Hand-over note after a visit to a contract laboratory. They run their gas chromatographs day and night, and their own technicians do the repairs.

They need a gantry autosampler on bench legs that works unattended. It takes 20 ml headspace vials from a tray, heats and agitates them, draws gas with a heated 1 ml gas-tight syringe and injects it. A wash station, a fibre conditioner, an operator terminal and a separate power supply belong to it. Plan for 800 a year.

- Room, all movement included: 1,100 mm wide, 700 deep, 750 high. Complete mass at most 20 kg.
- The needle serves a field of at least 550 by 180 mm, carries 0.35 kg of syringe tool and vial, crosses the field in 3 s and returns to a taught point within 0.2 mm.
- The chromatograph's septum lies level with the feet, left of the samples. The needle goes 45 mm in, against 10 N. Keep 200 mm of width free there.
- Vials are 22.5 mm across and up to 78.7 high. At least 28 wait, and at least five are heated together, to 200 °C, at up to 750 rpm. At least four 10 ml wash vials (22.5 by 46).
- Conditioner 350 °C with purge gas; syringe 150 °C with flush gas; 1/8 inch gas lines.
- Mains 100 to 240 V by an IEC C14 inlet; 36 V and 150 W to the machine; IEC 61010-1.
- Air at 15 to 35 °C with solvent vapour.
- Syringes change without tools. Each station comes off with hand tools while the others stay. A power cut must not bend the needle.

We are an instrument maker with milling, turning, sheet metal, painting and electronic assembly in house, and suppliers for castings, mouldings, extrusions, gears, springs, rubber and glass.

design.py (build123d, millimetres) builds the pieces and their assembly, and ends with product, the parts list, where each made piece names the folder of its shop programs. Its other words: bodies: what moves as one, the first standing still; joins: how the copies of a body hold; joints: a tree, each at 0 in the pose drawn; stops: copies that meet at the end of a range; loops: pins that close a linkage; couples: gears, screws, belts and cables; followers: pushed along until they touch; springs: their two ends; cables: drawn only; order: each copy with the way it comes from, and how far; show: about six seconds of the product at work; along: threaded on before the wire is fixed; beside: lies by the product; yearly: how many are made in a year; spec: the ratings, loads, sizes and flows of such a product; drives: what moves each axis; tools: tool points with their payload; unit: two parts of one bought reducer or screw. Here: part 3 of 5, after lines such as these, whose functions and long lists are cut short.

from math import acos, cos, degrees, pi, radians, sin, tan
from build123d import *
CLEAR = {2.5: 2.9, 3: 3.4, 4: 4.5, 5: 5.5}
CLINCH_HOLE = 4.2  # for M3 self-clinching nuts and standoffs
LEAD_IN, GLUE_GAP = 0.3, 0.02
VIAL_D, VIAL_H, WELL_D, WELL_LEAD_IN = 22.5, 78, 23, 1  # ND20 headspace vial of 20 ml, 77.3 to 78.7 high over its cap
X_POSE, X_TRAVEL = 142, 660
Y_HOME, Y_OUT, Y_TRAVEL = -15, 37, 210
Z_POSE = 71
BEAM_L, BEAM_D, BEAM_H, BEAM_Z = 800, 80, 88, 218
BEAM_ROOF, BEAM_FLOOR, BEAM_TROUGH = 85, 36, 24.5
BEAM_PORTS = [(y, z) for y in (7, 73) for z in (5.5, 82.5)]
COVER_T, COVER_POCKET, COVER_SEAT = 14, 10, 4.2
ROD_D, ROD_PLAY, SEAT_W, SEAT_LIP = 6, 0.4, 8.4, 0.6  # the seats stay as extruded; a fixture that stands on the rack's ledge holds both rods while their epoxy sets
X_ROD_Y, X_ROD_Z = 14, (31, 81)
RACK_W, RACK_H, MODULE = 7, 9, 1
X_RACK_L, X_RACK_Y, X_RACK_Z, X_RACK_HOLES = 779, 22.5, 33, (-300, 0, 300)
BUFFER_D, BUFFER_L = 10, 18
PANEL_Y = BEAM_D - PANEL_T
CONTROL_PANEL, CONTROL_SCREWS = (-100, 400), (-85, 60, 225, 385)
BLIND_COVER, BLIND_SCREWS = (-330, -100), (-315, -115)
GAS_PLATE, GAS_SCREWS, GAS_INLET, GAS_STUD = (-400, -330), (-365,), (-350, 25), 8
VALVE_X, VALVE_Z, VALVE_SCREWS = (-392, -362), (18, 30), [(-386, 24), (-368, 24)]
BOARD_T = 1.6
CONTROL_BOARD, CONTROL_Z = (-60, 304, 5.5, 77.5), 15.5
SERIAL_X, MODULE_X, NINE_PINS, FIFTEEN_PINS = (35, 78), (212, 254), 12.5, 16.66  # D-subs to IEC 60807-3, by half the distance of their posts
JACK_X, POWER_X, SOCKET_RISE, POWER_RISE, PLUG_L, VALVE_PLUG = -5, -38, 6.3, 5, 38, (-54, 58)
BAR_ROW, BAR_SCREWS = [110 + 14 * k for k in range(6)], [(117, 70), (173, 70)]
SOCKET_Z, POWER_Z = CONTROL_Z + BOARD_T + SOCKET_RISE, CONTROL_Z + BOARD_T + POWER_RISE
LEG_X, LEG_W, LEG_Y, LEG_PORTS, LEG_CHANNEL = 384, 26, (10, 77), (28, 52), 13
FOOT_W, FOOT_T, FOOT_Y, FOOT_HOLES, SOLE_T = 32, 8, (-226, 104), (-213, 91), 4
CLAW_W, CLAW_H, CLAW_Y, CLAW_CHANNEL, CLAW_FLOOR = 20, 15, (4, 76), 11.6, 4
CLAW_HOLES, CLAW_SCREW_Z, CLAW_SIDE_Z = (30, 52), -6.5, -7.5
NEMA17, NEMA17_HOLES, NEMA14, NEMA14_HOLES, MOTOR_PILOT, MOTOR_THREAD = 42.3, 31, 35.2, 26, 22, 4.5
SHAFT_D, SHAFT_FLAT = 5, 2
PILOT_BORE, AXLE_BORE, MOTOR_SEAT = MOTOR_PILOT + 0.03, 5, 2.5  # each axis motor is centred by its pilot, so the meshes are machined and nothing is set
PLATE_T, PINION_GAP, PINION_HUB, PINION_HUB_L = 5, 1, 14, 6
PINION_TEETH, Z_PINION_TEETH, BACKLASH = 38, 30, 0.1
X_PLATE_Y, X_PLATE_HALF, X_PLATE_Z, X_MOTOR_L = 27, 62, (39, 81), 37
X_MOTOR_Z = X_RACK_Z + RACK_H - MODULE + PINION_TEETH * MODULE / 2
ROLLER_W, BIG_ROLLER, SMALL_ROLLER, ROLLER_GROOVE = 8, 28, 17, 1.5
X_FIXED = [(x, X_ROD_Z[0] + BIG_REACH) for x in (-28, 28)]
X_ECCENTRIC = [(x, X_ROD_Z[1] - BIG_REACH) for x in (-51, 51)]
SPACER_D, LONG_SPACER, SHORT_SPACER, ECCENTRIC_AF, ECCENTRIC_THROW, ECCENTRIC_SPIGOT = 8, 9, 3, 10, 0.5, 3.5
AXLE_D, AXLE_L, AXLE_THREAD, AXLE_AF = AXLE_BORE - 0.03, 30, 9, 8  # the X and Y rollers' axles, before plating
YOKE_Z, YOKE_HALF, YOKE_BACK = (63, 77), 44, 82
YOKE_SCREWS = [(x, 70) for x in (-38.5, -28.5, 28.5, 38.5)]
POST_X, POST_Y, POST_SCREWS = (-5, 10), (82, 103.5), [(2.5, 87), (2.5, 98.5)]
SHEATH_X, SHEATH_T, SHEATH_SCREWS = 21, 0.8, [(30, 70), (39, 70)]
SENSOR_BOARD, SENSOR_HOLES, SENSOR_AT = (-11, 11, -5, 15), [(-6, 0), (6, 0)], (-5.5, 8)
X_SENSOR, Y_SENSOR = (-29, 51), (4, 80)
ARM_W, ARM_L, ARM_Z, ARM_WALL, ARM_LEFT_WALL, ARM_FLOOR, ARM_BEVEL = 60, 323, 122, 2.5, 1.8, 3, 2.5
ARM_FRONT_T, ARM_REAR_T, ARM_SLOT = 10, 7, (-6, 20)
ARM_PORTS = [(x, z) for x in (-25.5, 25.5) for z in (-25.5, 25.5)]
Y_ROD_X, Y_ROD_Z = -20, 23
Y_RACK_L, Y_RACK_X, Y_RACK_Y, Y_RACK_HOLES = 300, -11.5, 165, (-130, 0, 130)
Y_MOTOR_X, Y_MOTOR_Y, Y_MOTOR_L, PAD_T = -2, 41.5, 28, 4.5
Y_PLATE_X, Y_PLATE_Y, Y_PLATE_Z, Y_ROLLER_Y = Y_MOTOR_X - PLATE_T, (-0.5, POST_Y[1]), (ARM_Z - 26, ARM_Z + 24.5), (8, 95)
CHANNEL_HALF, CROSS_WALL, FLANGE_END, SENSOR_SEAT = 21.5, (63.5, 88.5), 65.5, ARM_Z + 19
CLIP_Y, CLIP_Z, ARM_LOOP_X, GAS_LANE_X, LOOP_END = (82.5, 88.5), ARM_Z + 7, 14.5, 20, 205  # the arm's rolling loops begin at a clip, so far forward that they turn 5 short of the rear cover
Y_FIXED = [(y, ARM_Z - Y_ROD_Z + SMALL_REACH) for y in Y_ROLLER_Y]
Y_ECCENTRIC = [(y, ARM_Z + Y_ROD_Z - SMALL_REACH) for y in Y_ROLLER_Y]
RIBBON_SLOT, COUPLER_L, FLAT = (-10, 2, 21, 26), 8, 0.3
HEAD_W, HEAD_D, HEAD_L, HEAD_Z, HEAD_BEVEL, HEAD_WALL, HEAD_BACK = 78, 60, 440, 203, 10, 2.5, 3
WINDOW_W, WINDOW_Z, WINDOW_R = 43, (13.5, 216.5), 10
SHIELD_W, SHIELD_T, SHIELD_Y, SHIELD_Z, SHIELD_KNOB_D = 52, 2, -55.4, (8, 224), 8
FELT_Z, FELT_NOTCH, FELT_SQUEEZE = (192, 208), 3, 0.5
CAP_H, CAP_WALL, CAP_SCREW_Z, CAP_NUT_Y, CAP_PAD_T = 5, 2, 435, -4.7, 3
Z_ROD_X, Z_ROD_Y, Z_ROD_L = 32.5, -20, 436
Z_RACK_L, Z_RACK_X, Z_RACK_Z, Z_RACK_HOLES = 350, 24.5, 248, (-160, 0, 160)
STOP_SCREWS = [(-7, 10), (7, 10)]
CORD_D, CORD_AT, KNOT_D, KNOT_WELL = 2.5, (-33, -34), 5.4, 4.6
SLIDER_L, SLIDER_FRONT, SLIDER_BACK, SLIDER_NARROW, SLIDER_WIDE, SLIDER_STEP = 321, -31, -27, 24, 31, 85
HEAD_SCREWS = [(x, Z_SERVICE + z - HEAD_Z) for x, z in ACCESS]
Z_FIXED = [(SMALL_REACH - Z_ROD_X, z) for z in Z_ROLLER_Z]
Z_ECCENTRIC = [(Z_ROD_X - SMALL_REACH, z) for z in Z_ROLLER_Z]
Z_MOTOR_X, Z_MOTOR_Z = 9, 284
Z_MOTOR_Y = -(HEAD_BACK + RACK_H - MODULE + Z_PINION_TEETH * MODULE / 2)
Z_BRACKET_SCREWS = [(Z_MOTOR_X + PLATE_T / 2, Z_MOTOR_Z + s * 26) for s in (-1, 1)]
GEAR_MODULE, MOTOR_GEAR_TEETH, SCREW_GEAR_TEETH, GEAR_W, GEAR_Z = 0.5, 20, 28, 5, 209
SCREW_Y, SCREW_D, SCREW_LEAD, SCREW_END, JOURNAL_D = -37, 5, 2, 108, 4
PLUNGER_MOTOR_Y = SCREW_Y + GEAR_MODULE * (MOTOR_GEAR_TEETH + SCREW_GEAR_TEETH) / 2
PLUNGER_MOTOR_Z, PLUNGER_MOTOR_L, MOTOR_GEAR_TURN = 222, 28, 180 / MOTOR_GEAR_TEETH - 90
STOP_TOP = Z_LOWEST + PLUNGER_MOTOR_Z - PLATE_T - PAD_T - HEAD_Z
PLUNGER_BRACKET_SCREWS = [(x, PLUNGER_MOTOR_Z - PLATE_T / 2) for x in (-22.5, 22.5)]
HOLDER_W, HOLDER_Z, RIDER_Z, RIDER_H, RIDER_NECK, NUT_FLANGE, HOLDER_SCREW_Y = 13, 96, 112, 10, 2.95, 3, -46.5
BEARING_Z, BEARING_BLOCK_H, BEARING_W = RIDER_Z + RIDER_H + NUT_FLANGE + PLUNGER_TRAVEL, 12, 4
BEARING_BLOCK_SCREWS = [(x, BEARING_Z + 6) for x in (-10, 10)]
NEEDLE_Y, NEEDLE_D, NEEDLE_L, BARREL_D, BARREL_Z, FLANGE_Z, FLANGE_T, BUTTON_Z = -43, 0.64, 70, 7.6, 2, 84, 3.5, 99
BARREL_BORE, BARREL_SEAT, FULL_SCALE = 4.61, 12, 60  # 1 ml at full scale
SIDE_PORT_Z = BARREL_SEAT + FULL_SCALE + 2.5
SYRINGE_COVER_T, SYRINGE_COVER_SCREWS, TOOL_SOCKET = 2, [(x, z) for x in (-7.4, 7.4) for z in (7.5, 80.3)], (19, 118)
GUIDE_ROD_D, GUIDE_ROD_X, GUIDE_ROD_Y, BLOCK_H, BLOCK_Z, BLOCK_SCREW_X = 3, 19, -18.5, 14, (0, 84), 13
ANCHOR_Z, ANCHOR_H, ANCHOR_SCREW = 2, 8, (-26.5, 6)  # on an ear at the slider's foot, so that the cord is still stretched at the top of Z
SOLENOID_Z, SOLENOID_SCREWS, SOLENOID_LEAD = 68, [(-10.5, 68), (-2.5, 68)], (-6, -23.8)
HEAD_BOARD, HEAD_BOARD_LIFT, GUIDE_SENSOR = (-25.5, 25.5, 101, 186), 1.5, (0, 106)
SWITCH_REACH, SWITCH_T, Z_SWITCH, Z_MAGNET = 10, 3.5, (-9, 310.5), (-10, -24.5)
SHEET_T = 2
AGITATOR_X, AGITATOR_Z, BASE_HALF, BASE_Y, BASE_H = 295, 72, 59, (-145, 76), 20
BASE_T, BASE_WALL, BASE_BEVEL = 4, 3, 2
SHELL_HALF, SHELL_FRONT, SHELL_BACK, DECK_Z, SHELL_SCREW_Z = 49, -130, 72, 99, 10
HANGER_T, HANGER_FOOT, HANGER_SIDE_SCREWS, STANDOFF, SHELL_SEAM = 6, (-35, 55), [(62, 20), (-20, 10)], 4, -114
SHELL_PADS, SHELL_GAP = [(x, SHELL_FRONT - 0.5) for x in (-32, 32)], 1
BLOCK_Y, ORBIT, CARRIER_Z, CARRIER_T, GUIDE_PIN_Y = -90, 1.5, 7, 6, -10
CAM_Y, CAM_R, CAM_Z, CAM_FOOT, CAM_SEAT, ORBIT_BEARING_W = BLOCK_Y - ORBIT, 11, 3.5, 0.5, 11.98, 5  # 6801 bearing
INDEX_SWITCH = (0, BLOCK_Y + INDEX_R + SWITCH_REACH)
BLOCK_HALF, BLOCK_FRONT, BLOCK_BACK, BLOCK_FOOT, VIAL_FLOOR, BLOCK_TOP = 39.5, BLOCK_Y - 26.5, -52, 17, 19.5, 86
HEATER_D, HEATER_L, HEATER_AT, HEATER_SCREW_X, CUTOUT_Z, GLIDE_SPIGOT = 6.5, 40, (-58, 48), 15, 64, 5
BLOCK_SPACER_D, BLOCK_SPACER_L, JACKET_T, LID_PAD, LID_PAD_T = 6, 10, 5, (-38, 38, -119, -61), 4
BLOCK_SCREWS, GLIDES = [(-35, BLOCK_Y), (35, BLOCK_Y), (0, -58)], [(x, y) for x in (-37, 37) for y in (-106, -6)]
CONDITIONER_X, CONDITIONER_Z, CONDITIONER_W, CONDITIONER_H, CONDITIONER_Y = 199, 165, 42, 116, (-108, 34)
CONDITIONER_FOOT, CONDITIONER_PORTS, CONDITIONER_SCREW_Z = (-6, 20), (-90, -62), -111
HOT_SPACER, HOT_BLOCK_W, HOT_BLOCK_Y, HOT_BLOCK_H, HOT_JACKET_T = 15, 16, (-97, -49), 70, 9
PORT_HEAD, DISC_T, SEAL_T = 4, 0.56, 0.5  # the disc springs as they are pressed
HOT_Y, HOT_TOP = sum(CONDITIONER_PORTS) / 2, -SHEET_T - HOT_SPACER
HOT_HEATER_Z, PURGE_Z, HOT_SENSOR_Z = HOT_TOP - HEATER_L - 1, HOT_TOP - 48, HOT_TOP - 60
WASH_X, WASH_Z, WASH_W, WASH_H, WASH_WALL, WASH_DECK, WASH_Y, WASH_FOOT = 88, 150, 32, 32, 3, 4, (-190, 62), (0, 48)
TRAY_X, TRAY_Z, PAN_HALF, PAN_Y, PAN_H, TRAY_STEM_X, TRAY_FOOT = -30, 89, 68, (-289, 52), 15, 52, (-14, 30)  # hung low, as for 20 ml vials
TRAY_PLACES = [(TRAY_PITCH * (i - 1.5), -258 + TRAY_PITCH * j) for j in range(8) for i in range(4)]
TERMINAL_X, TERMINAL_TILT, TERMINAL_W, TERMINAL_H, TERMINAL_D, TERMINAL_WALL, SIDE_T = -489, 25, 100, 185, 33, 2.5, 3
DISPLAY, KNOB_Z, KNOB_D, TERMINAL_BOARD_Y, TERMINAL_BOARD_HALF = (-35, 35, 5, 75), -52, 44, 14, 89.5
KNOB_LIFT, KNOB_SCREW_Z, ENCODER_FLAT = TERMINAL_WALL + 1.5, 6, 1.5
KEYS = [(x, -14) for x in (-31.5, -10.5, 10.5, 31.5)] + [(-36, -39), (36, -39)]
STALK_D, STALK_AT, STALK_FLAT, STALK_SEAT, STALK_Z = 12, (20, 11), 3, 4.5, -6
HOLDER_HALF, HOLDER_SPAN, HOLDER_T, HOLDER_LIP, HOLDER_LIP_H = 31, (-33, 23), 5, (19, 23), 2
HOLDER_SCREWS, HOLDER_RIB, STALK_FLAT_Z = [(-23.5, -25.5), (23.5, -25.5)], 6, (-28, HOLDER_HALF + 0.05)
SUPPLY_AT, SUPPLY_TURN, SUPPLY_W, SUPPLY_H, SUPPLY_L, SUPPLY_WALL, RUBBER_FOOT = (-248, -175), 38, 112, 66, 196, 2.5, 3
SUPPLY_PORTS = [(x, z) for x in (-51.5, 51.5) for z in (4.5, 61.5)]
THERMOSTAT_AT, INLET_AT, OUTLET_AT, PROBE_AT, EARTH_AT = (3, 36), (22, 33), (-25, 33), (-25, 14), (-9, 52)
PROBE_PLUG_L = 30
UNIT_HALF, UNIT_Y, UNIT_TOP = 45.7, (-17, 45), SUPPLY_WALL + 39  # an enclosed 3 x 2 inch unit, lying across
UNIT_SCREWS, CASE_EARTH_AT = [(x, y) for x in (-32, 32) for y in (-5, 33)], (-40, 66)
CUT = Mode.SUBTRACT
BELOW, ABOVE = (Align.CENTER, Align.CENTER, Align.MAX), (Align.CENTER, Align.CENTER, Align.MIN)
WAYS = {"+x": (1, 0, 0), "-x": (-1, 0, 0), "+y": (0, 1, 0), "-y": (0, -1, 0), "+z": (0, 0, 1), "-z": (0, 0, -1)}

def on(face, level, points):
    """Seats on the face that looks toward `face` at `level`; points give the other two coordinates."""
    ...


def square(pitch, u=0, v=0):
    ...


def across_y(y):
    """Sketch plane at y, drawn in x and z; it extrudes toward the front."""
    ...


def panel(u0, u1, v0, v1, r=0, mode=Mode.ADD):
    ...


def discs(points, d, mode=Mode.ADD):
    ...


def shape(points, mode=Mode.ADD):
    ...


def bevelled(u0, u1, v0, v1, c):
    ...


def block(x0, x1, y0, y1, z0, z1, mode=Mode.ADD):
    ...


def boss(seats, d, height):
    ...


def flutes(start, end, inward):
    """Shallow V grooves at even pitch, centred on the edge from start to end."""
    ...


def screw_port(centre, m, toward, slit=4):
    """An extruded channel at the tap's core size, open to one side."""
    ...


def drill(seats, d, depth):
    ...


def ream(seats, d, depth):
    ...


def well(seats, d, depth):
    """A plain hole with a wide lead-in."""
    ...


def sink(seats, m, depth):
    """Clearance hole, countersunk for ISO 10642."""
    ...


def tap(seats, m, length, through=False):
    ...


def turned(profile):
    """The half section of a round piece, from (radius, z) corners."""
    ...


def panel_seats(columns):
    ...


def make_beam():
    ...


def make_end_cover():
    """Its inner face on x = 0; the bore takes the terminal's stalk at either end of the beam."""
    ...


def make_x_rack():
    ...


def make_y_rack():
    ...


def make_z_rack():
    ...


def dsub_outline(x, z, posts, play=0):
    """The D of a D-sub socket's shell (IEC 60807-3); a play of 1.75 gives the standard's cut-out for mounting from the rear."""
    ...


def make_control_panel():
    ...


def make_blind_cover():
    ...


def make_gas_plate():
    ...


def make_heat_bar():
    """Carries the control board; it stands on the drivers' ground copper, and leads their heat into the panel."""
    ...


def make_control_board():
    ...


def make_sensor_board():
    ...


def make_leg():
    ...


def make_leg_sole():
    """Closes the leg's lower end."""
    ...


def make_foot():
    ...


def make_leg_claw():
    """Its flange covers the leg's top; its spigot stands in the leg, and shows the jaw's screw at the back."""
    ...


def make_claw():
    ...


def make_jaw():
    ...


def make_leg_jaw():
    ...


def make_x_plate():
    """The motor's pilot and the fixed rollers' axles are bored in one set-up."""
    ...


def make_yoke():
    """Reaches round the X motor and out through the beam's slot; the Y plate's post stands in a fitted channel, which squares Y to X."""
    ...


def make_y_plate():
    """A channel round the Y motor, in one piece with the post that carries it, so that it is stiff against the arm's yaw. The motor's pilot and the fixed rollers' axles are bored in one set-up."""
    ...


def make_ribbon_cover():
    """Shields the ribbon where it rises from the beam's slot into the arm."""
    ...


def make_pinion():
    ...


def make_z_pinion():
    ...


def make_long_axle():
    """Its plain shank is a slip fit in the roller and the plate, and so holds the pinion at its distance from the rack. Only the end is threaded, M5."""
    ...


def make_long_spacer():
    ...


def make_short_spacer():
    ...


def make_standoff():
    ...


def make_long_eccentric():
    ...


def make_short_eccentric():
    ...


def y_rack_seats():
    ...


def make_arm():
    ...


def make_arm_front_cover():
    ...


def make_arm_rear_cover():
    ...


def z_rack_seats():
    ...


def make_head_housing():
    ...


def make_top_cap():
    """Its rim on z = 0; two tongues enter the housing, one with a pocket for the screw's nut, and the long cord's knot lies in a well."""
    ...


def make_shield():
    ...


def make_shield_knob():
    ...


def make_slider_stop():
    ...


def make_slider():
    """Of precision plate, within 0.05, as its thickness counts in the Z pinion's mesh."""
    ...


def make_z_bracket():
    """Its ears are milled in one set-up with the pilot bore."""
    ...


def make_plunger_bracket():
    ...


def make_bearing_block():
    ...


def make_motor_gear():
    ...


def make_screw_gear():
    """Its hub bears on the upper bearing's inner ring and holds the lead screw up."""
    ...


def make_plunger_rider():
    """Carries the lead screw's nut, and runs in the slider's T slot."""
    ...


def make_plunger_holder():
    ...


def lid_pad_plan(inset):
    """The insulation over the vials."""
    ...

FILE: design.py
def make_terminal_holder():
    """The terminal hangs on its lip, and is screwed on at the lower corners; the stalk's screw enters in the middle."""
    with BuildPart() as plate:
        with BuildSketch(across_y(TERMINAL_D + HOLDER_T)):
            panel(-HOLDER_HALF, HOLDER_HALF, *HOLDER_SPAN, 1)
        extrude(amount=HOLDER_T + HOLDER_LIP_H)
        block(-HOLDER_HALF, HOLDER_HALF, TERMINAL_D - HOLDER_LIP_H, TERMINAL_D, HOLDER_SPAN[0], HOLDER_LIP[0], CUT)
        tap(on("-y", TERMINAL_D, [(0, STALK_Z)]), 4, HOLDER_T, through=True)
        well(on("-y", TERMINAL_D, HOLDER_SCREWS), CLEAR[4], HOLDER_T)
    return plate.part


def make_stalk():
    """Along z; its flat looks toward -y, and the flat's shoulder keeps the holder square."""
    r, start, end = STALK_D / 2, STALK_FLAT_Z[0], -TERMINAL_X - BEAM_L / 2 - 0.5
    with BuildPart() as stalk:
        revolve(turned([(0, start), (r - 0.5, start), (r, start + 0.5), (r, end - 0.5), (r - 0.5, end), (0, end)]))
        block(-r, r, -STALK_FLAT, -r, *STALK_FLAT_Z, CUT)
        drill(on("-y", -STALK_FLAT, [(0, 0)]), CLEAR[4], STALK_FLAT + r)
        drill(on("+y", r, [(0, 0)]), 7.5, r - STALK_SEAT)
    return stalk.part


def make_knob():
    r = KNOB_D / 2
    with BuildPart() as knob:
        revolve(turned([(0, 0), (r, 0), (r, 10), (r - 1, 11), (9, 11), (9, 12), (8.5, 12.5), (0, 12.5)]))
        drill(on("-z", 0, [(0, 0)]), 14, 3)
        drill(on("-z", 3, [(0, 0)]), 5.8, 7)
        ream(on("-z", 3, [(0, 0)]), 6, 6)
        drill(on("-y", -r, [(0, KNOB_SCREW_Z)]), CLEAR[3], r - 9)
        tap(on("-y", -9, [(0, KNOB_SCREW_Z)]), 3, 6.5, through=True)
        drill(on("+z", 11, [(-9.5, -11.5)]), 10, 1.5)  # the finger's rest
    return knob.part


def supply_section():
    half, w = SUPPLY_W / 2, SUPPLY_WALL
    with BuildSketch(Plane.XZ) as section:
        panel(-half, half, 0, SUPPLY_H, 3)
        panel(w - half, half - w, 7.5, SUPPLY_H - 7.5, 1, CUT)
        panel(7.5 - half, half - 7.5, w, SUPPLY_H - w, 1, CUT)
        for x, z in SUPPLY_PORTS:
            screw_port((x, z), 3, 270 if z > 10 else 90)
        for s in (-1, 1):
            flutes((s * half, 6), (s * half, SUPPLY_H - 6), (-s, 0))
    return section.sketch


def make_supply_case():
    with BuildPart() as case:
        extrude(supply_section(), SUPPLY_L / 2, both=True)
        tap(on("-y", -SUPPLY_L / 2, SUPPLY_PORTS) + on("+y", SUPPLY_L / 2, SUPPLY_PORTS), 3, 9.5)
        drill(on("-z", 0, UNIT_SCREWS), CLEAR[3], SUPPLY_WALL)
        drill(on("-z", 0, [CASE_EARTH_AT]), CLEAR[4], SUPPLY_WALL)
    return case.part


def make_supply_front():
    x, z = THERMOSTAT_AT
    with BuildPart() as plate:
        with BuildSketch(across_y(-SUPPLY_L / 2)):
            panel(-SUPPLY_W / 2, SUPPLY_W / 2, 0, SUPPLY_H, 3)
            panel(x - 35.5, x + 35.5, z - 14.5, z + 14.5, mode=CUT)  # the 71 x 29 cut-out of panel thermostats
        extrude(amount=SHEET_T)
        drill(on("+y", -SUPPLY_L / 2, SUPPLY_PORTS), CLEAR[3], SHEET_T)
    return plate.part


def make_supply_rear():
    """The seat of the earth stud is masked from the powder, as on the case."""
    x, z = INLET_AT
    with BuildPart() as plate:
        with BuildSketch(across_y(SUPPLY_L / 2 + SHEET_T)):
            panel(-SUPPLY_W / 2, SUPPLY_W / 2, 0, SUPPLY_H, 3)
            panel(x - 23.7, x + 23.7, z - 13.9, z + 13.9, mode=CUT)  # IEC 60320 C14 inlet with switch and fuse
        extrude(amount=SHEET_T)
        drill(on("-y", SUPPLY_L / 2, SUPPLY_PORTS), CLEAR[3], SHEET_T)
        drill(on("-y", SUPPLY_L / 2, [EARTH_AT]), CLEAR[4], SHEET_T)
        drill(on("-y", SUPPLY_L / 2, [OUTLET_AT, PROBE_AT]), 12.2, SHEET_T)
    return plate.part


# ================================================================ bought parts

def hex_socket(z, af, depth):
    with BuildSketch(Plane.XY.offset(z - depth)) as socket:
        RegularPolygon(af / 2, 6, major_radius=False)
    extrude(socket.sketch, depth, mode=CUT)


def make_screw(kind, m, length):
    r = m / 2
    shank = [(0, -length), (0.8 * r, -length), (r, 0.1 * m - length)]
    head = {"ISO7380": [(r, 0), (0.95 * m, 0), (0.95 * m, 0.1 * m), (0.8 * m, 0.32 * m), (0.4 * m, 0.55 * m), (0, 0.55 * m)],
            "ISO4762": [(r, 0), (0.75 * m + 0.5, 0), (0.75 * m + 0.5, m), (0, m)],
            "ISO10642": [(r, -0.62 * m), (1.12 * m, 0), (0, 0)],
            "TAPPING": [(r, 0), (2.8, 0), (2.8, 1.2), (1.8, 2.4), (0, 2.4)],
            "ISO4026": [(r, 0), (0, 0)]}[kind]
    with BuildPart() as screw:
        revolve(turned(shank + head))
        hex_socket(head[-1][1], 0.5 * m if kind == "ISO4026" else 0.62 * m, 0.35 * m)
    return screw.part


def hexagon_bolt(d, length):
    """With the head of ISO 4017 M5."""
    with BuildPart() as screw:
        with BuildSketch():
            RegularPolygon(AXLE_AF / 2, 6, major_radius=False)
        extrude(amount=3.5)
        revolve(turned([(0, -length), (d / 2 - 0.6, -length), (d / 2, 0.6 - length), (d / 2, 0), (0, 0)]))
    return screw.part


def make_round(d, length, bore=0):
    with BuildPart() as body:
        Cylinder(d / 2, length, align=ABOVE)
        if bore:
            Cylinder(bore / 2, length, align=ABOVE, mode=CUT)
    return body.part


def make_outer_ring(d, width, bore, shield):
    r, inner, relief = d / 2, bore / 2, shield / 2
    with BuildPart() as ring:
        revolve(turned([(relief, 0), (r, 0), (r, width), (relief, width), (relief, width - 0.3), (inner, width - 0.3), (inner, 0.3), (relief, 0.3)]))
    return ring.part


def make_nut(af, height, m):
    with BuildPart() as nut:
        with BuildSketch():
            RegularPolygon(af / 2, 6, major_radius=False)
            Circle(m / 2, mode=CUT)
        extrude(amount=height)
    return nut.part


def make_lock_nut():
    """M5, with a nylon insert."""
    with BuildPart() as nut:
        add(make_nut(8, 4.7, 5))
        revolve(turned([(2.5, 4.7), (3.75, 4.7), (3.2, 6.2), (2.5, 6.2)]))
    return nut.part


def make_clinch_nut():
    shank = CLINCH_HOLE / 2
    with BuildPart() as nut:
        revolve(turned([(1.5, -0.9), (shank, -0.9), (shank, 0), (3.15, 0), (3.15, 1.5), (1.5, 1.5)]))
    return nut.part


def make_rod(d, length):
    with BuildPart() as rod:
        Cylinder(d / 2, length, align=ABOVE)
        chamfer(rod.edges().filter_by(GeomType.CIRCLE), LEAD_IN)
    return rod.part


def make_roller(d):
    with BuildPart() as roller:
        with BuildSketch(Plane.XZ):
            panel(2.5, 4, 0, ROLLER_W)
            panel(4, d / 2, 0.5, ROLLER_W - 0.5)
            discs([(d / 2 - ROLLER_GROOVE + ROD_D / 2, ROLLER_W / 2)], ROD_D + 0.06, CUT)
        revolve()
    return roller.part


def make_motor(size, holes, length):
    """A stepper's case, its face on z = 0."""
    half = size / 2
    with BuildPart() as motor:
        with BuildSketch():
            shape(bevelled(-half, half, -half, half, 5.5))
        extrude(amount=-length)
        for z in (0, length / 4 - length):
            with BuildSketch(Plane.XY.offset(z)):
                shape(bevelled(-half, half, -half, half, 3))
            extrude(amount=-length / 4)
        boss(on("+z", 0, [(0, 0)]), MOTOR_PILOT, 2)
        drill(on("+z", 2, [(0, 0)]), SHAFT_D + 0.05, length)
        drill(on("+z", 0, square(holes)), 3, MOTOR_THREAD)
    return motor.part


def make_shaft(inside, length, flat=None):
    with BuildPart() as shaft:
        with Locations((0, 0, 2.05 - inside)):
            Cylinder(SHAFT_D / 2 - 0.01, inside - 2.05 + length, align=ABOVE)
        if flat:
            block(SHAFT_FLAT, SHAFT_D, -SHAFT_D, SHAFT_D, flat, length, CUT)
    return shaft.part


def make_lead_screw():
    top = GEAR_Z + GEAR_W
    with BuildPart() as screw:
        revolve(turned([(0, SCREW_END), (SCREW_D / 2, SCREW_END), (SCREW_D / 2, BEARING_Z), (JOURNAL_D / 2, BEARING_Z), (JOURNAL_D / 2, top), (0, top)]))
        block(1.5, 3, -3, 3, GEAR_Z - 5, top, CUT)
    return screw.part


def make_lead_nut():
    ear = HOLDER_SCREW_Y - SCREW_Y
    with BuildPart() as nut:
        with BuildSketch():
            discs([(0, 0)], 11)
            panel(ear - 4.5, 0, -4.5, 4.5, 4)
        extrude(amount=NUT_FLANGE)
        Cylinder(3.98, RIDER_H, align=BELOW)
        drill(on("+z", NUT_FLANGE, [(0, 0)]), SCREW_D + 0.1, NUT_FLANGE + RIDER_H)
        sink(on("+z", NUT_FLANGE, [(ear, 0)]), 3, NUT_FLANGE)
    return nut.part


def make_barrel():
    """With the plunger drawn past full scale, flush gas enters by the side port."""
    top, bore = FLANGE_Z + FLANGE_T - 0.1, BARREL_BORE / 2
    with BuildPart() as barrel:
        revolve(turned([(0, BARREL_Z), (BARREL_D / 2, BARREL_Z), (BARREL_D / 2, FLANGE_Z), (6.5, FLANGE_Z), (6.5, top), (bore, top), (bore, BARREL_SEAT), (0, BARREL_SEAT)]))
        drill(on("-z", BARREL_Z, [(0, 0)]), NEEDLE_D, BARREL_SEAT - BARREL_Z)
        drill(on("-x", -BARREL_D / 2, [(0, SIDE_PORT_Z)]), 0.8, BARREL_D / 2)
    return barrel.part


def make_plunger():
    tip, r = BARREL_SEAT + 8, BARREL_BORE / 2 - 0.03
    with BuildPart() as plunger:
        revolve(turned([(0, BARREL_SEAT), (r, BARREL_SEAT), (r, tip), (1.5, tip), (1.5, BUTTON_Z), (3.2, BUTTON_Z), (3.2, BUTTON_Z + 3.35), (0, BUTTON_Z + 3.35)]))
    return plunger.part


def make_hall_switch():
    """Its screw on the z axis, its sensing tip toward +x."""
    with BuildPart() as switch:
        block(-4, SWITCH_REACH, -4, 4, 0, SWITCH_T)
        drill(on("+z", SWITCH_T, [(0, 0)]), 3.2, SWITCH_T)
    return switch.part


def make_tool_socket():
    """JST PH, four ways, upright."""
    with BuildPart() as socket:
        block(-4.95, 4.95, -2.25, 2.25, 0, 6)
        block(-4.4, 4.4, -1.75, 1.75, 1.5, 6, CUT)
    return socket.part


def make_tool_plug():
    with BuildPart() as plug:
        block(-4.42, 4.42, -1.77, 1.77, 1.5, 6)
        block(-4.9, 4.9, -2.25, 2.25, 6, 8)
    return plug.part


def make_flush_valve():
    with BuildPart() as valve:
        block(*VALVE_X, PANEL_Y - 12, PANEL_Y, *VALVE_Z)
        drill(on("+y", PANEL_Y, VALVE_SCREWS), 3, 5)
    return valve.part


def make_cord(d, length):
    """Elastic cord along z, a knot beyond each end."""
    k = 0.9 * d
    with BuildPart() as cord:
        revolve(turned([(0, -1.5 * d), (k / 2, -1.5 * d), (k, -d), (k, 0), (d / 2, 0), (d / 2, length), (k, length), (k, length + d), (k / 2, length + 1.5 * d), (0, length + 1.5 * d)]))
    return cord.part


def make_solenoid():
    with BuildPart() as coil:
        block(-15, 3, SLIDER_BACK, -15, SOLENOID_Z - 5, SOLENOID_Z + 5)
        drill(on("-x", -15, [(GUIDE_ROD_Y, SOLENOID_Z)]), 3.1, 12)
        drill(on("-y", SLIDER_BACK, SOLENOID_SCREWS), 3, 5)
    return coil.part


def make_vial(d, height, neck):
    r, cap = d / 2, height - 0.09 * height - 3
    with BuildPart() as vial:
        revolve(turned([(0, 0), (r - 0.5, 0), (r, 0.5), (r, cap - 4), (neck, cap - 2), (neck, cap), (r - 0.5, cap), (r - 0.5, height), (0.8, height), (0.8, height - 2),
                        (neck - 1, height - 2), (neck - 1, cap - 2.4), (r - 1, cap - 4.4), (r - 1, 1), (0, 1)]))
    return vial.part


def make_jacket():
    """Insulation over the conditioner's block, open below; its roof keeps the heater in."""
    half, side, foot = CONDITIONER_W / 2 - SHEET_T - 0.5, HOT_BLOCK_W / 2, HOT_TOP - HOT_BLOCK_H - 5
    (front, back), t = HOT_BLOCK_Y, HOT_JACKET_T
    with BuildPart() as jacket:
        block(-half, half, front - t, back + t, foot, -SHEET_T - 0.5)
        block(-side - 0.1, side + 0.1, front - 0.1, back + 0.1, foot, HOT_TOP, CUT)
        drill(on("+z", 0, [(0, y) for y in CONDITIONER_PORTS]), SPACER_D + 0.2, -HOT_TOP)
        drill(on("+y", back + t, [(0, HOT_SENSOR_Z), (0, PURGE_Z)]), 15, t)
        block(-2, side + 2, HOT_Y - 2, HOT_Y + 2, HOT_TOP, HOT_TOP + 7, CUT)  # the way of the heater's leads
        block(side - 3, side + 2, HOT_Y, back + t, HOT_TOP, HOT_TOP + 7, CUT)
    return jacket.part


def make_block_jacket():
    """A cup of insulation round the vial block, its floor caught between block and carrier."""
    half, t, (y, z) = BLOCK_HALF, JACKET_T, HEATER_AT
    with BuildPart() as jacket:
        with BuildSketch(Plane.XY.offset(BLOCK_TOP)):
            panel(-half - t, half + t, BLOCK_FRONT - t, BLOCK_BACK + t, t)
        extrude(amount=BLOCK_FOOT - 2 - BLOCK_TOP)
        block(-half, half, BLOCK_FRONT, BLOCK_BACK, CARRIER_Z + CARRIER_T, BLOCK_FOOT)
        block(-half - 0.1, half + 0.1, BLOCK_FRONT - 0.1, BLOCK_BACK + 0.1, BLOCK_FOOT, BLOCK_TOP, CUT)
        drill(on("+z", BLOCK_FOOT, BLOCK_SCREWS), BLOCK_SPACER_D + 0.2, t)
        drill(on("+y", BLOCK_BACK + t, [(0, CUTOUT_Z)]), 15, t)
        drill(on("+y", BLOCK_BACK + t, [(HEATER_SCREW_X, z)]), 4, t)
        block(half, half + t, y - 3, BLOCK_BACK + t, z - 3, z + 3, CUT)  # the way of the heater's leads
    return jacket.part


def make_shell_pad():
    with BuildPart() as pad:
        with BuildSketch():
            SlotOverall(20, 5)
        extrude(amount=SHELL_GAP)
    return pad.part


def make_lid_pad():
    with BuildPart() as pad:
        extrude(lid_pad_plan(0.2), LID_PAD_T)
    return pad.part


def make_ribbon_coupler():
    x0, x1, z0, z1 = RIBBON_SLOT
    with BuildPart() as coupler:
        with BuildSketch(across_y(ARM_FRONT_T)):
            panel(x0 + GLUE_GAP, x1 - GLUE_GAP, z0 + GLUE_GAP, z1 - GLUE_GAP, 2.2)
        extrude(amount=COUPLER_L)
    return coupler.part


def make_cable_clip():
    """Grips the head's flat cable and the gas tube side by side."""
    with BuildPart() as clip:
        block(POST_X[1], GAS_LANE_X + 2.2, *CLIP_Y, CLIP_Z - 2.2, CLIP_Z + 2.2)
        block(POST_X[1], POST_X[1] + 0.8, *CLIP_Y, CLIP_Z - 8, CLIP_Z + 8)
        block(POST_X[1] + 0.8, GAS_LANE_X, *CLIP_Y, CLIP_Z - FLAT / 2, CLIP_Z + FLAT / 2, CUT)
        drill(on("+y", CLIP_Y[1], [(GAS_LANE_X, CLIP_Z)]), 2, CLIP_Y[1] - CLIP_Y[0])
    return clip.part


def make_dsub(posts, pins):
    """Right-angle socket: the board's top on z = 0, the panel's inside on y = 0."""
    rows = [(2.77 * (k - (count - 1) / 2), SOCKET_RISE + rise) for count, rise in ((pins // 2 + 1, 1.4), (pins // 2, -1.4)) for k in range(count)]
    with BuildPart() as socket:
        block(-posts - 3, posts + 3, -12, 0, 0, 2 * SOCKET_RISE)
        with BuildSketch(across_y(6)) as shell:
            shape(dsub_outline(0, SOCKET_RISE, posts))
            fillet(shell.vertices(), 2)
        extrude(amount=6)
        boss(on("+y", 0, [(s * posts, SOCKET_RISE) for s in (-1, 1)]), 4.8, 6)
        drill(on("+y", 6, rows), 1.2, 5)
        drill(on("+y", 6, [(s * posts, SOCKET_RISE) for s in (-1, 1)]), 2.4, 5)
    return socket.part


def make_modular_jack():
    with BuildPart() as jack:
        block(-7.5, 7.5, -15, 0, 0, 13.5)
        block(-5, 5, -11, 0, SOCKET_RISE - 3.5, SOCKET_RISE + 3.5, CUT)
        block(-3, 3, -11, -2, SOCKET_RISE - 4.3, SOCKET_RISE, CUT)
    return jack.part


def make_modular_plug():
    with BuildPart() as plug:
        block(-4.9, 4.9, -11, 10, -3.5, 3.4)
        with BuildSketch(Plane.YZ):
            shape([(-8, -3.5), (-2.05, -4.1), (-2.05, -3.5)])
        extrude(amount=2.8, both=True)
    return plug.part


def make_power_socket():
    """For a 5.5 barrel plug; it stands on four soldered lugs."""
    with BuildPart() as socket:
        block(-5, 5, -13, 0, 0, 9)
        drill(on("+y", 0, [(0, POWER_RISE)]), 5.5, 10)
    return socket.part


def make_dsub_plug():
    """In the socket's coordinates."""
    half, shell_l = FIFTEEN_PINS + 3.3, 5.9
    with BuildPart() as plug:
        with BuildSketch(Plane.XY.offset(SOCKET_RISE)):
            shape([(-half, 6), (half, 6), (half, 18), (7, PLUG_L), (-7, PLUG_L), (-half, 18)])
        extrude(amount=7.5, both=True)
        with BuildSketch(across_y(6)) as shell:
            shape(dsub_outline(0, SOCKET_RISE, FIFTEEN_PINS, 0.7))
            fillet(shell.vertices(), 2)
        extrude(amount=shell_l)
        with BuildSketch(across_y(6)) as mouth:
            shape(dsub_outline(0, SOCKET_RISE, FIFTEEN_PINS, -0.02))
            fillet(mouth.vertices(), 2)
        extrude(amount=shell_l, mode=CUT)
    return plug.part


def make_power_plug():
    with BuildPart() as plug:
        revolve(turned([(0, -9.5), (2.76, -9.5), (2.76, 0), (5.5, 0), (5.5, 26), (4, PLUG_L), (0, PLUG_L)]))
    return plug.part


def make_probe_socket():
    with BuildPart() as socket:
        revolve(turned([(0, -12), (6, -12), (6, 0), (8, 0), (8, 2), (7, 3), (4.5, 3), (4.5, -5), (0, -5)]))
    return socket.part


def make_probe_plug():
    """In the socket's coordinates."""
    with BuildPart() as plug:
        revolve(turned([(0, -4.5), (4.51, -4.5), (4.51, 3), (7, 3), (7, 18), (4, PROBE_PLUG_L), (0, PROBE_PLUG_L)]))
    return plug.part


def make_earth_lug():
    with BuildPart() as lug:
        with BuildSketch():
            discs([(0, 0)], 8)
            panel(0, 12, -2, 2)
            discs([(0, 0)], 4.3, CUT)
        extrude(amount=0.8)
    return lug.part


def make_fitting(m, length, af, height, bore):
    """A hollow screw with a hexagon head."""
    with BuildPart() as fitting:
        with BuildSketch():
            RegularPolygon(af / 2, 6, major_radius=False)
        extrude(amount=height / 2)
        Cylinder(0.42 * af, height, align=ABOVE)
        Cylinder(m / 2, length, align=BELOW)
        if bore:
            drill(on("+z", height, [(0, 0)]), bore, height + length)
    return fitting.part


def make_needle_port():
    """A funnel leads the needle in."""
    with BuildPart() as port:
        add(make_fitting(5, 25, 9, PORT_HEAD, 1.5))
        with Locations((0, 0, PORT_HEAD)):
            Cone(0.75, 2, 2.2, align=BELOW, mode=CUT)
    return port.part


def make_thumb_screw():
    with BuildPart() as screw:
        revolve(turned([(0, -20), (2, -20), (2, 0), (4, 0), (4, 3), (7.5, 3), (7.5, 11), (6.5, 12), (0, 12)]))
        with PolarLocations(8, 12):
            Cylinder(1.2, 30, mode=CUT)
    return screw.part


def make_cover_screw():
    """M2.5, for the fingers; its low head passes behind the shield."""
    with BuildPart() as screw:
        revolve(turned([(0, -6), (1, -6), (1.25, -5.75), (1.25, 0), (4.5, 0), (4.5, 3.5), (4, 4), (0, 4)]))
        with PolarLocations(4.8, 16):
            Cylinder(0.6, 10, mode=CUT)
    return screw.part


def make_keypad():
    with BuildPart() as foil:
        with BuildSketch(Plane.XZ):
            panel(1 - TERMINAL_W / 2, TERMINAL_W / 2 - 1, -88, 88, 2)
            panel(*DISPLAY, 1, CUT)
            discs([(0, KNOB_Z)], 16, CUT)
        extrude(amount=0.6)
        with BuildSketch(across_y(-0.6)):
            for x, z in KEYS:
                panel(x - 9.5, x + 9.5, z - 8, z + 8, 1)
        extrude(amount=0.6)
    return foil.part


def make_box(*limits):
    with BuildPart() as body:
        block(*limits)
    return body.part


def make_encoder():
    with BuildPart() as encoder:
        block(-6, 6, -6, 6, -7, 0)
        Cylinder(3.5, 6, align=ABOVE)
        drill(on("+z", 6, [(0, 0)]), 6.05, 10)
    return encoder.part


def make_encoder_shaft():
    with BuildPart() as shaft:
        boss(on("+z", -4, [(0, 0)]), 5.98, 16.5)
        block(-3, 3, -ENCODER_FLAT, -3, 7, 13, CUT)
    return shaft.part


def make_thermostat():
    with BuildPart() as unit:
        with BuildSketch(Plane.XZ):
            panel(-39, 39, -17, 17, 5)
        extrude(amount=5)
        block(-35.4, 35.4, 0, 55, -14.4, 14.4)
        block(-29, 13, -5, -4.5, -9, 9, CUT)
        boss(on("-y", -5, square(10, 26, 0)), 8, 1.2)
    return unit.part


def make_inlet():
    with BuildPart() as inlet:
        block(-25, 25, 0, 2.5, -15.5, 15.5)
        block(-23.6, 23.6, -24, 0, -13.8, 13.8)
        block(-20, 4, -14, 2.5, -8, 8, CUT)
        block(10, 20, 2.5, 5.5, -7, 7)
    return inlet.part


def make_supply_unit():
    with BuildPart() as unit:
        block(-UNIT_HALF, UNIT_HALF, *UNIT_Y, SUPPLY_WALL, UNIT_TOP)
        drill(on("-z", SUPPLY_WALL, UNIT_SCREWS), 3, 5)
    return unit.part


def make_bush():
    with BuildPart() as bush:
        revolve(turned([(3, -7), (5.5, -7), (6.12, -5), (6.12, 0), (7.5, 0), (7.5, 2), (5, 5), (3, 5)]))
    return bush.part


def make_grommet():
    with BuildPart() as grommet:
        revolve(turned([(2.05, -5.5), (2.4, -5.5), (2.8, -4.5), (2.8, 0), (4.2, 0), (4.2, 2), (2.8, 12), (2.05, 12)]))
    return grommet.part


# ================================================================ places

def facing(origin, z_dir, x_dir):
    return Location(Plane(origin, x_dir=WAYS[x_dir], z_dir=WAYS[z_dir]))


def placed(frame, seats, piece):
    return [frame * seat * piece for seat in seats]


def raised(seats, height):
    return [seat * Pos(0, 0, height) for seat in seats]


def rolls(motor, bar):
    """+1 if the pinion turns right-handed while its rack moves along the rack's x."""
    return round(Plane(motor).y_dir.dot(Plane(bar).x_dir))


def in_mesh(motor, bar, teeth):
    """The motor's shaft, turned so that a tooth of its pinion stands in a gap of the rack."""
    along = (bar.inverse() * motor).position.X
    return motor * Rot(0, 0, rolls(motor, bar) * degrees((round(along / (pi * MODULE)) * pi * MODULE - along) / (teeth * MODULE / 2)))


def eccentric_seats(face, level, points, way):
    return [facing(seat.position + Vector(WAYS[way]) * ECCENTRIC_THROW, face, way) for seat in on(face, level, points)]


HEAD_Y = Y_HOME - Y_OUT
BEAM, CARRIAGE = Pos(0, 0, BEAM_Z), Pos(X_POSE, 0, BEAM_Z)
ARM, HEAD, SLIDER = (Pos(X_POSE, HEAD_Y, z) for z in (BEAM_Z + ARM_Z, HEAD_Z, Z_POSE))
AGITATOR, CONDITIONER = Pos(AGITATOR_X, 0, AGITATOR_Z), Pos(CONDITIONER_X, 0, CONDITIONER_Z)
WASH, TRAY = Pos(WASH_X, 0, WASH_Z), Pos(TRAY_X, 0, TRAY_Z)
STALK_Y = TERMINAL_D + HOLDER_T + STALK_FLAT
TERMINAL = BEAM * Pos(TERMINAL_X, *STALK_AT) * Rot(-TERMINAL_TILT, 0, 0) * Pos(0, -STALK_Y, -STALK_Z)
SUPPLY = Pos(*SUPPLY_AT, RUBBER_FOOT) * Rot(0, 0, SUPPLY_TURN)
LEGS = [Pos(s * LEG_X, 0, 0) for s in (-1, 1)]
AGITATOR_CLAW = SHELL_HALF - STANDOFF - CLAW_W / 2
CLAWS = [BEAM * Pos(x, 0, 0) for x in (TRAY_X - TRAY_STEM_X, TRAY_X + TRAY_STEM_X, WASH_X, CONDITIONER_X, AGITATOR_X - AGITATOR_CLAW, AGITATOR_X + AGITATOR_CLAW)]

X_RACK = BEAM * Pos(0, X_RACK_Y, X_RACK_Z)
Y_RACK = ARM * facing((Y_RACK_X, Y_RACK_Y, ARM_FLOOR - ARM_W / 2), "+z", "+y")
Z_RACK = HEAD * facing((Z_RACK_X, -HEAD_BACK, Z_RACK_Z), "-y", "+z")
X_MOTOR = CARRIAGE * facing((0, X_PLATE_Y + PLATE_T, X_MOTOR_Z), "-y", "-z")
Y_MOTOR = CARRIAGE * facing((Y_MOTOR_X, Y_MOTOR_Y, ARM_Z), "-x", "-z")
Z_MOTOR = SLIDER * facing((Z_MOTOR_X, Z_MOTOR_Y, Z_MOTOR_Z), "+x", "+y")
PLUNGER_MOTOR = SLIDER * facing((0, PLUNGER_MOTOR_Y, PLUNGER_MOTOR_Z), "-z", "+x")
AGITATOR_MOTOR = AGITATOR * facing((0, BLOCK_Y, -BASE_T), "+z", "-y")
SHAFTS = [in_mesh(X_MOTOR, X_RACK, PINION_TEETH), in_mesh(Y_MOTOR, Y_RACK, PINION_TEETH), in_mesh(Z_MOTOR, Z_RACK, Z_PINION_TEETH)]
SHAFT_L = PLATE_T + PINION_GAP + RACK_W + PINION_HUB_L
PINIONS = raised(SHAFTS[:2], PLATE_T + PINION_GAP) + [SHAFTS[2] * Pos(0, 0, SHAFT_L) * Rot(180, 0, 0)]
MOTOR_GEAR = SLIDER * Pos(0, PLUNGER_MOTOR_Y, GEAR_Z) * Rot(0, 0, MOTOR_GEAR_TURN)
LEAD_SCREW = SLIDER * facing((0, SCREW_Y, 0), "+z", "+y")

ORBIT_CAM = AGITATOR * facing((0, CAM_Y, 0), "+z", "-y")
SENSORS = [CARRIAGE * facing((*X_SENSOR, YOKE_Z[1]), "+z", "+y"), CARRIAGE * facing((*Y_SENSOR, SENSOR_SEAT), "+z", "-y")]
KNOB = TERMINAL * facing((0, TERMINAL_WALL, KNOB_Z), "-y", "+x")

X_AXLES = [CARRIAGE * seat for seat in on("-y", X_PLATE_Y, X_FIXED + X_ECCENTRIC)]
Y_AXLES = [CARRIAGE * seat for seat in on("-x", Y_PLATE_X, Y_FIXED + Y_ECCENTRIC)]
Z_AXLES = [SLIDER * seat for seat in on("+y", SLIDER_BACK, Z_FIXED + Z_ECCENTRIC)]
AXLE_BACKS = raised(X_AXLES + Y_AXLES, -PLATE_T - 1) + raised(Z_AXLES, SLIDER_FRONT - SLIDER_BACK - 1)
CORD_FOOT, CORD_TOP = Z_POSE + ANCHOR_Z, HEAD_Z + HEAD_L + CAP_H - KNOT_WELL
TRAY_VIALS = TRAY_PLACES[:8]
TOOL_PLUG = SLIDER * facing((TOOL_SOCKET[0], SLIDER_BACK + HEAD_BOARD_LIFT, TOOL_SOCKET[1]), "-y", "+z")
SWITCHES = [SLIDER * facing((Z_SWITCH[0], SLIDER_BACK, Z_SWITCH[1]), "+y", "+z"), AGITATOR * facing((*INDEX_SWITCH, -BASE_T), "-z", "-y")]
EARTHS = [SUPPLY * facing((EARTH_AT[0], SUPPLY_L / 2, EARTH_AT[1]), "-y", "-x"), SUPPLY * facing((*CASE_EARTH_AT, SUPPLY_WALL), "+z", "-y")]
WORLD = Location()

if __name__ == "__main__":
    def button(m, length): return make_screw("ISO7380", m, length)
    def cap(m, length): return make_screw("ISO4762", m, length)
    def flush(m, length): return make_screw("ISO10642", m, length)
    def grub(m, length): return make_screw("ISO4026", m, length)

    end_cover, leg, foot, leg_claw, claw, jaw = make_end_cover(), make_leg(), make_foot(), make_leg_claw(), make_claw(), make_jaw()
    pad, home_magnet, small_magnet, clinch_nut = make_round(8, PAD_T), make_round(10, 2), make_round(3, 2), make_clinch_nut()
    standoff, bush = make_standoff(), make_bush()
    heater, cutout, vial = make_round(HEATER_D, HEATER_L), make_fitting(4, 4.5, 10, 8, 0), make_vial(VIAL_D, VIAL_H, 8)
    big_motor, big_shaft = make_motor(NEMA17, NEMA17_HOLES, X_MOTOR_L), make_shaft(X_MOTOR_L, SHAFT_L, 5)
    roof, sockets, block_foot = BEAM_L / 2 + COVER_POCKET, CONTROL_Z + BOARD_T, CARRIER_Z + CARRIER_T
    board_y, ports, inside = SLIDER_BACK + HEAD_BOARD_LIFT, [(0, y) for y in CONDITIONER_PORTS], SHELL_HALF - SHEET_T
    gas_nut, earth_nut, felt_y = make_nut(8, 4.7, 5), make_nut(7, 3.2, 4), SHIELD_Y - SHIELD_T / 2

    assembly = Compound(children=[
        BEAM * make_beam(),  # Beam-1
        *placed(BEAM, on("+x", 2 - BEAM_L / 2, [(X_ROD_Y, z) for z in X_ROD_Z]), make_rod(ROD_D, BEAM_L - 4)),  # X rod
        X_RACK * make_x_rack(),  # X rack-1
        *placed(BEAM, on("-z", BEAM_TROUGH, [(x, X_RACK_Y) for x in X_RACK_HOLES]), button(3, 12)),  # X rack screw
        BEAM * Pos(-BEAM_L / 2, 0, 0) * end_cover,  # End cover-1
        BEAM * Pos(BEAM_L / 2, BEAM_D, 0) * Rot(0, 0, 180) * end_cover,  # End cover-2
        *placed(BEAM, on("-x", COVER_SEAT - COVER_T - BEAM_L / 2, BEAM_PORTS) + on("+x", BEAM_L / 2 + COVER_T - COVER_SEAT, BEAM_PORTS), cap(4, 25)),  # End cover screw
        *placed(BEAM, on("+x", -roof, [(X_PLATE_Y + PLATE_T / 2, X_MOTOR_Z)]) + on("-x", roof, [(X_PLATE_Y + PLATE_T / 2, X_MOTOR_Z)]), make_round(BUFFER_D, BUFFER_L)),  # Buffer
        *placed(BEAM, on("-z", BEAM_ROOF, [(X_SENSOR[0] - SENSOR_AT[1] - X_TRAVEL / 2, X_SENSOR[1] + SENSOR_AT[0])]), home_magnet),  # Home magnet
        *placed(ARM, on("-z", ARM_W / 2 - ARM_WALL, [(Y_SENSOR[0] + SENSOR_AT[1], Y_SENSOR[1] - SENSOR_AT[0] - Y_HOME)]), home_magnet),  # Home magnet
        *placed(HEAD, on("-z", HEAD_L + CAP_H - CAP_WALL, [Z_MAGNET]), home_magnet),  # Home magnet
        BEAM * make_control_panel(),  # Control panel-1
        BEAM * make_blind_cover(),  # Blind cover-1
        BEAM * make_gas_plate(),  # Gas plate-1
        *placed(BEAM, on("+y", BEAM_D, [GAS_INLET]), make_fitting(5, GAS_STUD, 11, 14, 2)),  # Gas fitting
        *placed(BEAM, on("-y", PANEL_Y, [GAS_INLET]), gas_nut),  # Gas nut
        BEAM * make_flush_valve(),  # Flush valve-1
        *placed(BEAM, on("+y", BEAM_D, VALVE_SCREWS), button(3, 6)),  # Valve screw
        *placed(BEAM, panel_seats(CONTROL_SCREWS + BLIND_SCREWS + GAS_SCREWS), button(3, 6)),  # Panel screw
        BEAM * Pos(0, 0, CONTROL_Z) * make_control_board(),  # Control board-1
        BEAM * make_heat_bar(),  # Heat bar-1
        *placed(BEAM, on("+y", BEAM_D, [(x, SOCKET_Z) for x in BAR_ROW]) + on("-z", CONTROL_Z, BAR_SCREWS), button(3, 8)),  # Heat bar screw
        *placed(BEAM, [Pos(x, PANEL_Y, sockets) for x in SERIAL_X], make_dsub(NINE_PINS, 9)),  # Socket
        *placed(BEAM, [Pos(x, PANEL_Y, sockets) for x in MODULE_X], make_dsub(FIFTEEN_PINS, 15)),  # Module socket
        BEAM * Pos(JACK_X, PANEL_Y, sockets) * make_modular_jack(),  # Terminal jack-1
        BEAM * Pos(POWER_X, PANEL_Y, sockets) * make_power_socket(),  # Power socket-1
        BEAM * Pos(MODULE_X[1], PANEL_Y, sockets) * make_dsub_plug(),  # Module plug-1
        BEAM * Pos(JACK_X, PANEL_Y, SOCKET_Z) * make_modular_plug(),  # Terminal plug-1
        *placed(BEAM, on("+y", PANEL_Y, [(POWER_X, POWER_Z)]), make_power_plug()),  # Power plug

        *placed(WORLD, LEGS, foot),  # Foot
        *placed(WORLD, raised(LEGS, FOOT_T), make_leg_sole()),  # Leg sole
        *placed(WORLD, raised(LEGS, FOOT_T + SOLE_T), leg),  # Leg
        *placed(BEAM, LEGS, leg_claw),  # Leg claw
        *placed(WORLD, [at * seat for at in LEGS for seat in on("-z", 0, [(0, y) for y in LEG_PORTS])], flush(5, 25)),  # Foot screw
        *placed(BEAM, [at * seat for at in LEGS for seat in on("+z", CLAW_FLOOR - CLAW_H, [(0, y) for y in LEG_PORTS])], flush(5, 20)),  # Leg screw
        *placed(BEAM, LEGS, make_leg_jaw()),  # Leg jaw
        *placed(WORLD, CLAWS, claw),  # Claw
        *placed(WORLD, CLAWS, jaw),  # Jaw
        *placed(WORLD, [at * on("+y", CLAW_Y[1], [(0, CLAW_SCREW_Z)])[0] for at in CLAWS], flush(4, 30)),  # Claw screw
        *placed(BEAM, on("+y", LEG_Y[1], [(s * LEG_X, CLAW_SCREW_Z) for s in (-1, 1)]), flush(4, 30)),  # Claw screw
        *placed(WORLD, [at * seat for at in CLAWS[:4] for seat in on("+z", CLAW_FLOOR - CLAW_H, [(0, y) for y in CLAW_HOLES])], flush(4, 12)),  # Hanger screw

        CARRIAGE * make_x_plate(),  # X plate-1
        CARRIAGE * make_yoke(),  # Yoke-1
        *placed(CARRIAGE, on("-y", X_PLATE_Y, YOKE_SCREWS), flush(4, 12)),  # Plate screw
        *placed(CARRIAGE, on("-z", YOKE_Z[0] + 4.2, POST_SCREWS), cap(4, 16)),  # Post screw
        CARRIAGE * make_y_plate(),  # Y plate-1
        CARRIAGE * make_cable_clip(),  # Cable clip-1
        CARRIAGE * make_ribbon_cover(),  # Ribbon cover-1
        *placed(CARRIAGE, on("+y", YOKE_BACK + SHEATH_T, SHEATH_SCREWS), button(3, 6)),  # Ribbon cover screw
        *placed(WORLD, SENSORS, make_sensor_board()),  # Sensor board
        *placed(WORLD, [at * seat for at in SENSORS for seat in on("+z", BOARD_T, SENSOR_HOLES)], button(2.5, 6)),  # Board screw
        X_MOTOR * big_motor,  # X motor-1
        SHAFTS[0] * big_shaft,  # X motor shaft-1
        Y_MOTOR * make_motor(NEMA17, NEMA17_HOLES, Y_MOTOR_L),  # Y motor-1
        SHAFTS[1] * make_shaft(Y_MOTOR_L, SHAFT_L, 5),  # Y motor shaft-1
        Z_MOTOR * big_motor,  # Z motor-1
        SHAFTS[2] * big_shaft,  # Z motor shaft-1
        *placed(WORLD, [at * seat for at in (X_MOTOR, Y_MOTOR, Z_MOTOR) for seat in on("+z", PLATE_T - MOTOR_SEAT, square(NEMA17_HOLES))], button(3, 6)),  # Motor screw
        *placed(PLUNGER_MOTOR, on("+z", PLATE_T, square(NEMA14_HOLES)), flush(3, 8)),  # Plunger motor screw
        *placed(WORLD, PINIONS[:2], make_pinion()),  # Pinion
        PINIONS[2] * make_z_pinion(),  # Z pinion-1
        *placed(WORLD, [at * on("+x", PINION_HUB / 2, [(0, RACK_W + PINION_HUB_L / 2)])[0] for at in PINIONS], grub(3, 5)),  # Pinion screw
        *placed(WORLD, X_AXLES[:2] + Y_AXLES[:2], make_long_spacer()),  # Long spacer
        *placed(WORLD, Z_AXLES[:2], make_short_spacer()),  # Short spacer
        *placed(CARRIAGE, eccentric_seats("-y", X_PLATE_Y, X_ECCENTRIC, "+x") + eccentric_seats("-x", Y_PLATE_X, Y_ECCENTRIC, "+y"), make_long_eccentric()),  # Long eccentric
        *placed(SLIDER, eccentric_seats("+y", SLIDER_BACK, Z_ECCENTRIC, "-z"), make_short_eccentric()),  # Short eccentric
        *placed(WORLD, raised(X_AXLES, LONG_SPACER), make_roller(BIG_ROLLER)),  # X roller
        *placed(WORLD, raised(Y_AXLES, LONG_SPACER) + raised(Z_AXLES, SHORT_SPACER), make_roller(SMALL_ROLLER)),  # Roller
        *placed(WORLD, raised(X_AXLES + Y_AXLES, LONG_SPACER + ROLLER_W), make_long_axle()),  # Long axle
        *placed(WORLD, raised(Z_AXLES, SHORT_SPACER + ROLLER_W), hexagon_bolt(5, 25)),  # Short axle
        *placed(WORLD, AXLE_BACKS, make_round(10, 1, 5.3)),  # Axle washer
        *placed(WORLD, [at * Rot(180, 0, 0) for at in AXLE_BACKS], make_lock_nut()),  # Axle nut

        ARM * make_arm(),  # Arm-1
        *placed(ARM, on("+y", ARM_FRONT_T + 1.5, [(Y_ROD_X, s * Y_ROD_Z) for s in (-1, 1)]), make_rod(ROD_D, ARM_L - 3)),  # Y rod
        Y_RACK * make_y_rack(),  # Y rack-1
        *placed(ARM, y_rack_seats(), flush(3, 6)),  # Rack screw
        *placed(HEAD, z_rack_seats(), flush(3, 6)),  # Rack screw
        ARM * make_arm_front_cover(),  # Arm front cover-1
        ARM * make_ribbon_coupler(),  # Ribbon coupler-1
        ARM * Pos(0, ARM_FRONT_T + ARM_L, 0) * make_arm_rear_cover(),  # Arm rear cover-1
        *placed(ARM, on("-y", 0, ARM_PORTS) + on("+y", ARM_FRONT_T + ARM_L + ARM_REAR_T, ARM_PORTS), flush(3, 20)),  # Arm cover screw
        *placed(ARM, on("+y", ARM_FRONT_T, [(Y_PLATE_X + PLATE_T / 2, 8)]) + on("-y", ARM_FRONT_T + ARM_L, [(Y_PLATE_X + PLATE_T / 2, 8)]), pad),  # Pad

        HEAD * make_head_housing(),  # Head housing-1
        *placed(HEAD, on("-y", -HEAD_BACK, HEAD_SCREWS), flush(4, 12)),  # Head screw
        *placed(HEAD, on("+z", 2, [(s * Z_ROD_X, Z_ROD_Y) for s in (-1, 1)]), make_rod(ROD_D, Z_ROD_L)),  # Z rod
        Z_RACK * make_z_rack(),  # Z rack-1
        HEAD * make_slider_stop(),  # Slider stop-1
        HEAD * Pos(0, -HEAD_BACK - 4.2, STOP_TOP) * pad,  # Pad-3
        *placed(HEAD, on("+y", 0, STOP_SCREWS), flush(3, 10)),  # Stop screw
        HEAD * make_shield(),  # Shield-1
        *placed(HEAD, [Pos(0, felt_y, 0) * Rot(0, 0, a) for a in (0, 180)], make_box(SHIELD_W / 2 - FELT_NOTCH, SHIELD_W / 2 + 0.2 + FELT_SQUEEZE, -SHIELD_T / 2, SHIELD_T / 2, *FELT_Z)),  # Shield pad
        *placed(HEAD, on("-y", SHIELD_Y - SHIELD_T, [(0, WINDOW_Z[0] + SHIELD_KNOB_D / 2)]), make_shield_knob()),  # Shield knob
        HEAD * Pos(0, 0, HEAD_L) * make_top_cap(),  # Top cap-1
        *placed(HEAD, on("-z", HEAD_L + CAP_H - CAP_WALL, [(0, SLIDER_BACK - 2)]), make_round(10, CAP_PAD_T)),  # Cap pad
        HEAD * facing((0, CAP_NUT_Y, CAP_SCREW_Z), "-y", "+z") * make_nut(5.5, 2.4, 3),  # Cap nut-1
        *placed(HEAD, on("+y", 0, [(0, CAP_SCREW_Z)]), button(3, 8)),  # Cap screw
        SLIDER * Pos(*CORD_AT, ANCHOR_Z) * make_cord(CORD_D, CORD_TOP - CORD_FOOT),  # Long cord-1

        SLIDER * make_slider(),  # Slider-1
        SLIDER * facing((Z_MOTOR_X, Z_MOTOR_Y, Z_MOTOR_Z), "+x", "+z") * make_z_bracket(),  # Z bracket-1
        PLUNGER_MOTOR * make_plunger_bracket(),  # Plunger bracket-1
        *placed(SLIDER, on("+y", SLIDER_BACK, Z_BRACKET_SCREWS + PLUNGER_BRACKET_SCREWS), button(2.5, 12)),  # Bracket screw
        PLUNGER_MOTOR * make_motor(NEMA14, NEMA14_HOLES, PLUNGER_MOTOR_L),  # Plunger motor-1
        PLUNGER_MOTOR * Rot(0, 0, -MOTOR_GEAR_TURN) * make_shaft(PLUNGER_MOTOR_L, PLUNGER_MOTOR_Z - GEAR_Z, 5),  # Plunger motor shaft-1
        MOTOR_GEAR * make_motor_gear(),  # Motor gear-1
        LEAD_SCREW * Pos(0, 0, GEAR_Z) * make_screw_gear(),  # Screw gear-1
        *placed(LEAD_SCREW, on("+x", 5.5, [(0, GEAR_Z - 2.6)]), grub(3, 4)),  # Gear screw
        LEAD_SCREW * make_lead_screw(),  # Lead screw-1
        LEAD_SCREW * Pos(0, 0, RIDER_Z + RIDER_H) * make_lead_nut(),  # Lead nut-1
        SLIDER * make_bearing_block(),  # Bearing block-1
        *placed(SLIDER, on("+y", SLIDER_BACK, BEARING_BLOCK_SCREWS), button(3, 10)),  # Bearing block screw
        *placed(LEAD_SCREW, [Pos(0, 0, z) for z in (BEARING_Z, BEARING_Z + BEARING_W)], make_outer_ring(9, BEARING_W, 5.7, 7.4)),  # Screw bearing outer
        *placed(LEAD_SCREW, [Pos(0, 0, z) for z in (BEARING_Z, BEARING_Z + BEARING_W)], make_round(5.6, BEARING_W, JOURNAL_D)),  # Screw bearing inner
        SLIDER * make_plunger_rider(),  # Plunger rider-1
        SLIDER * make_plunger_holder(),  # Plunger holder-1
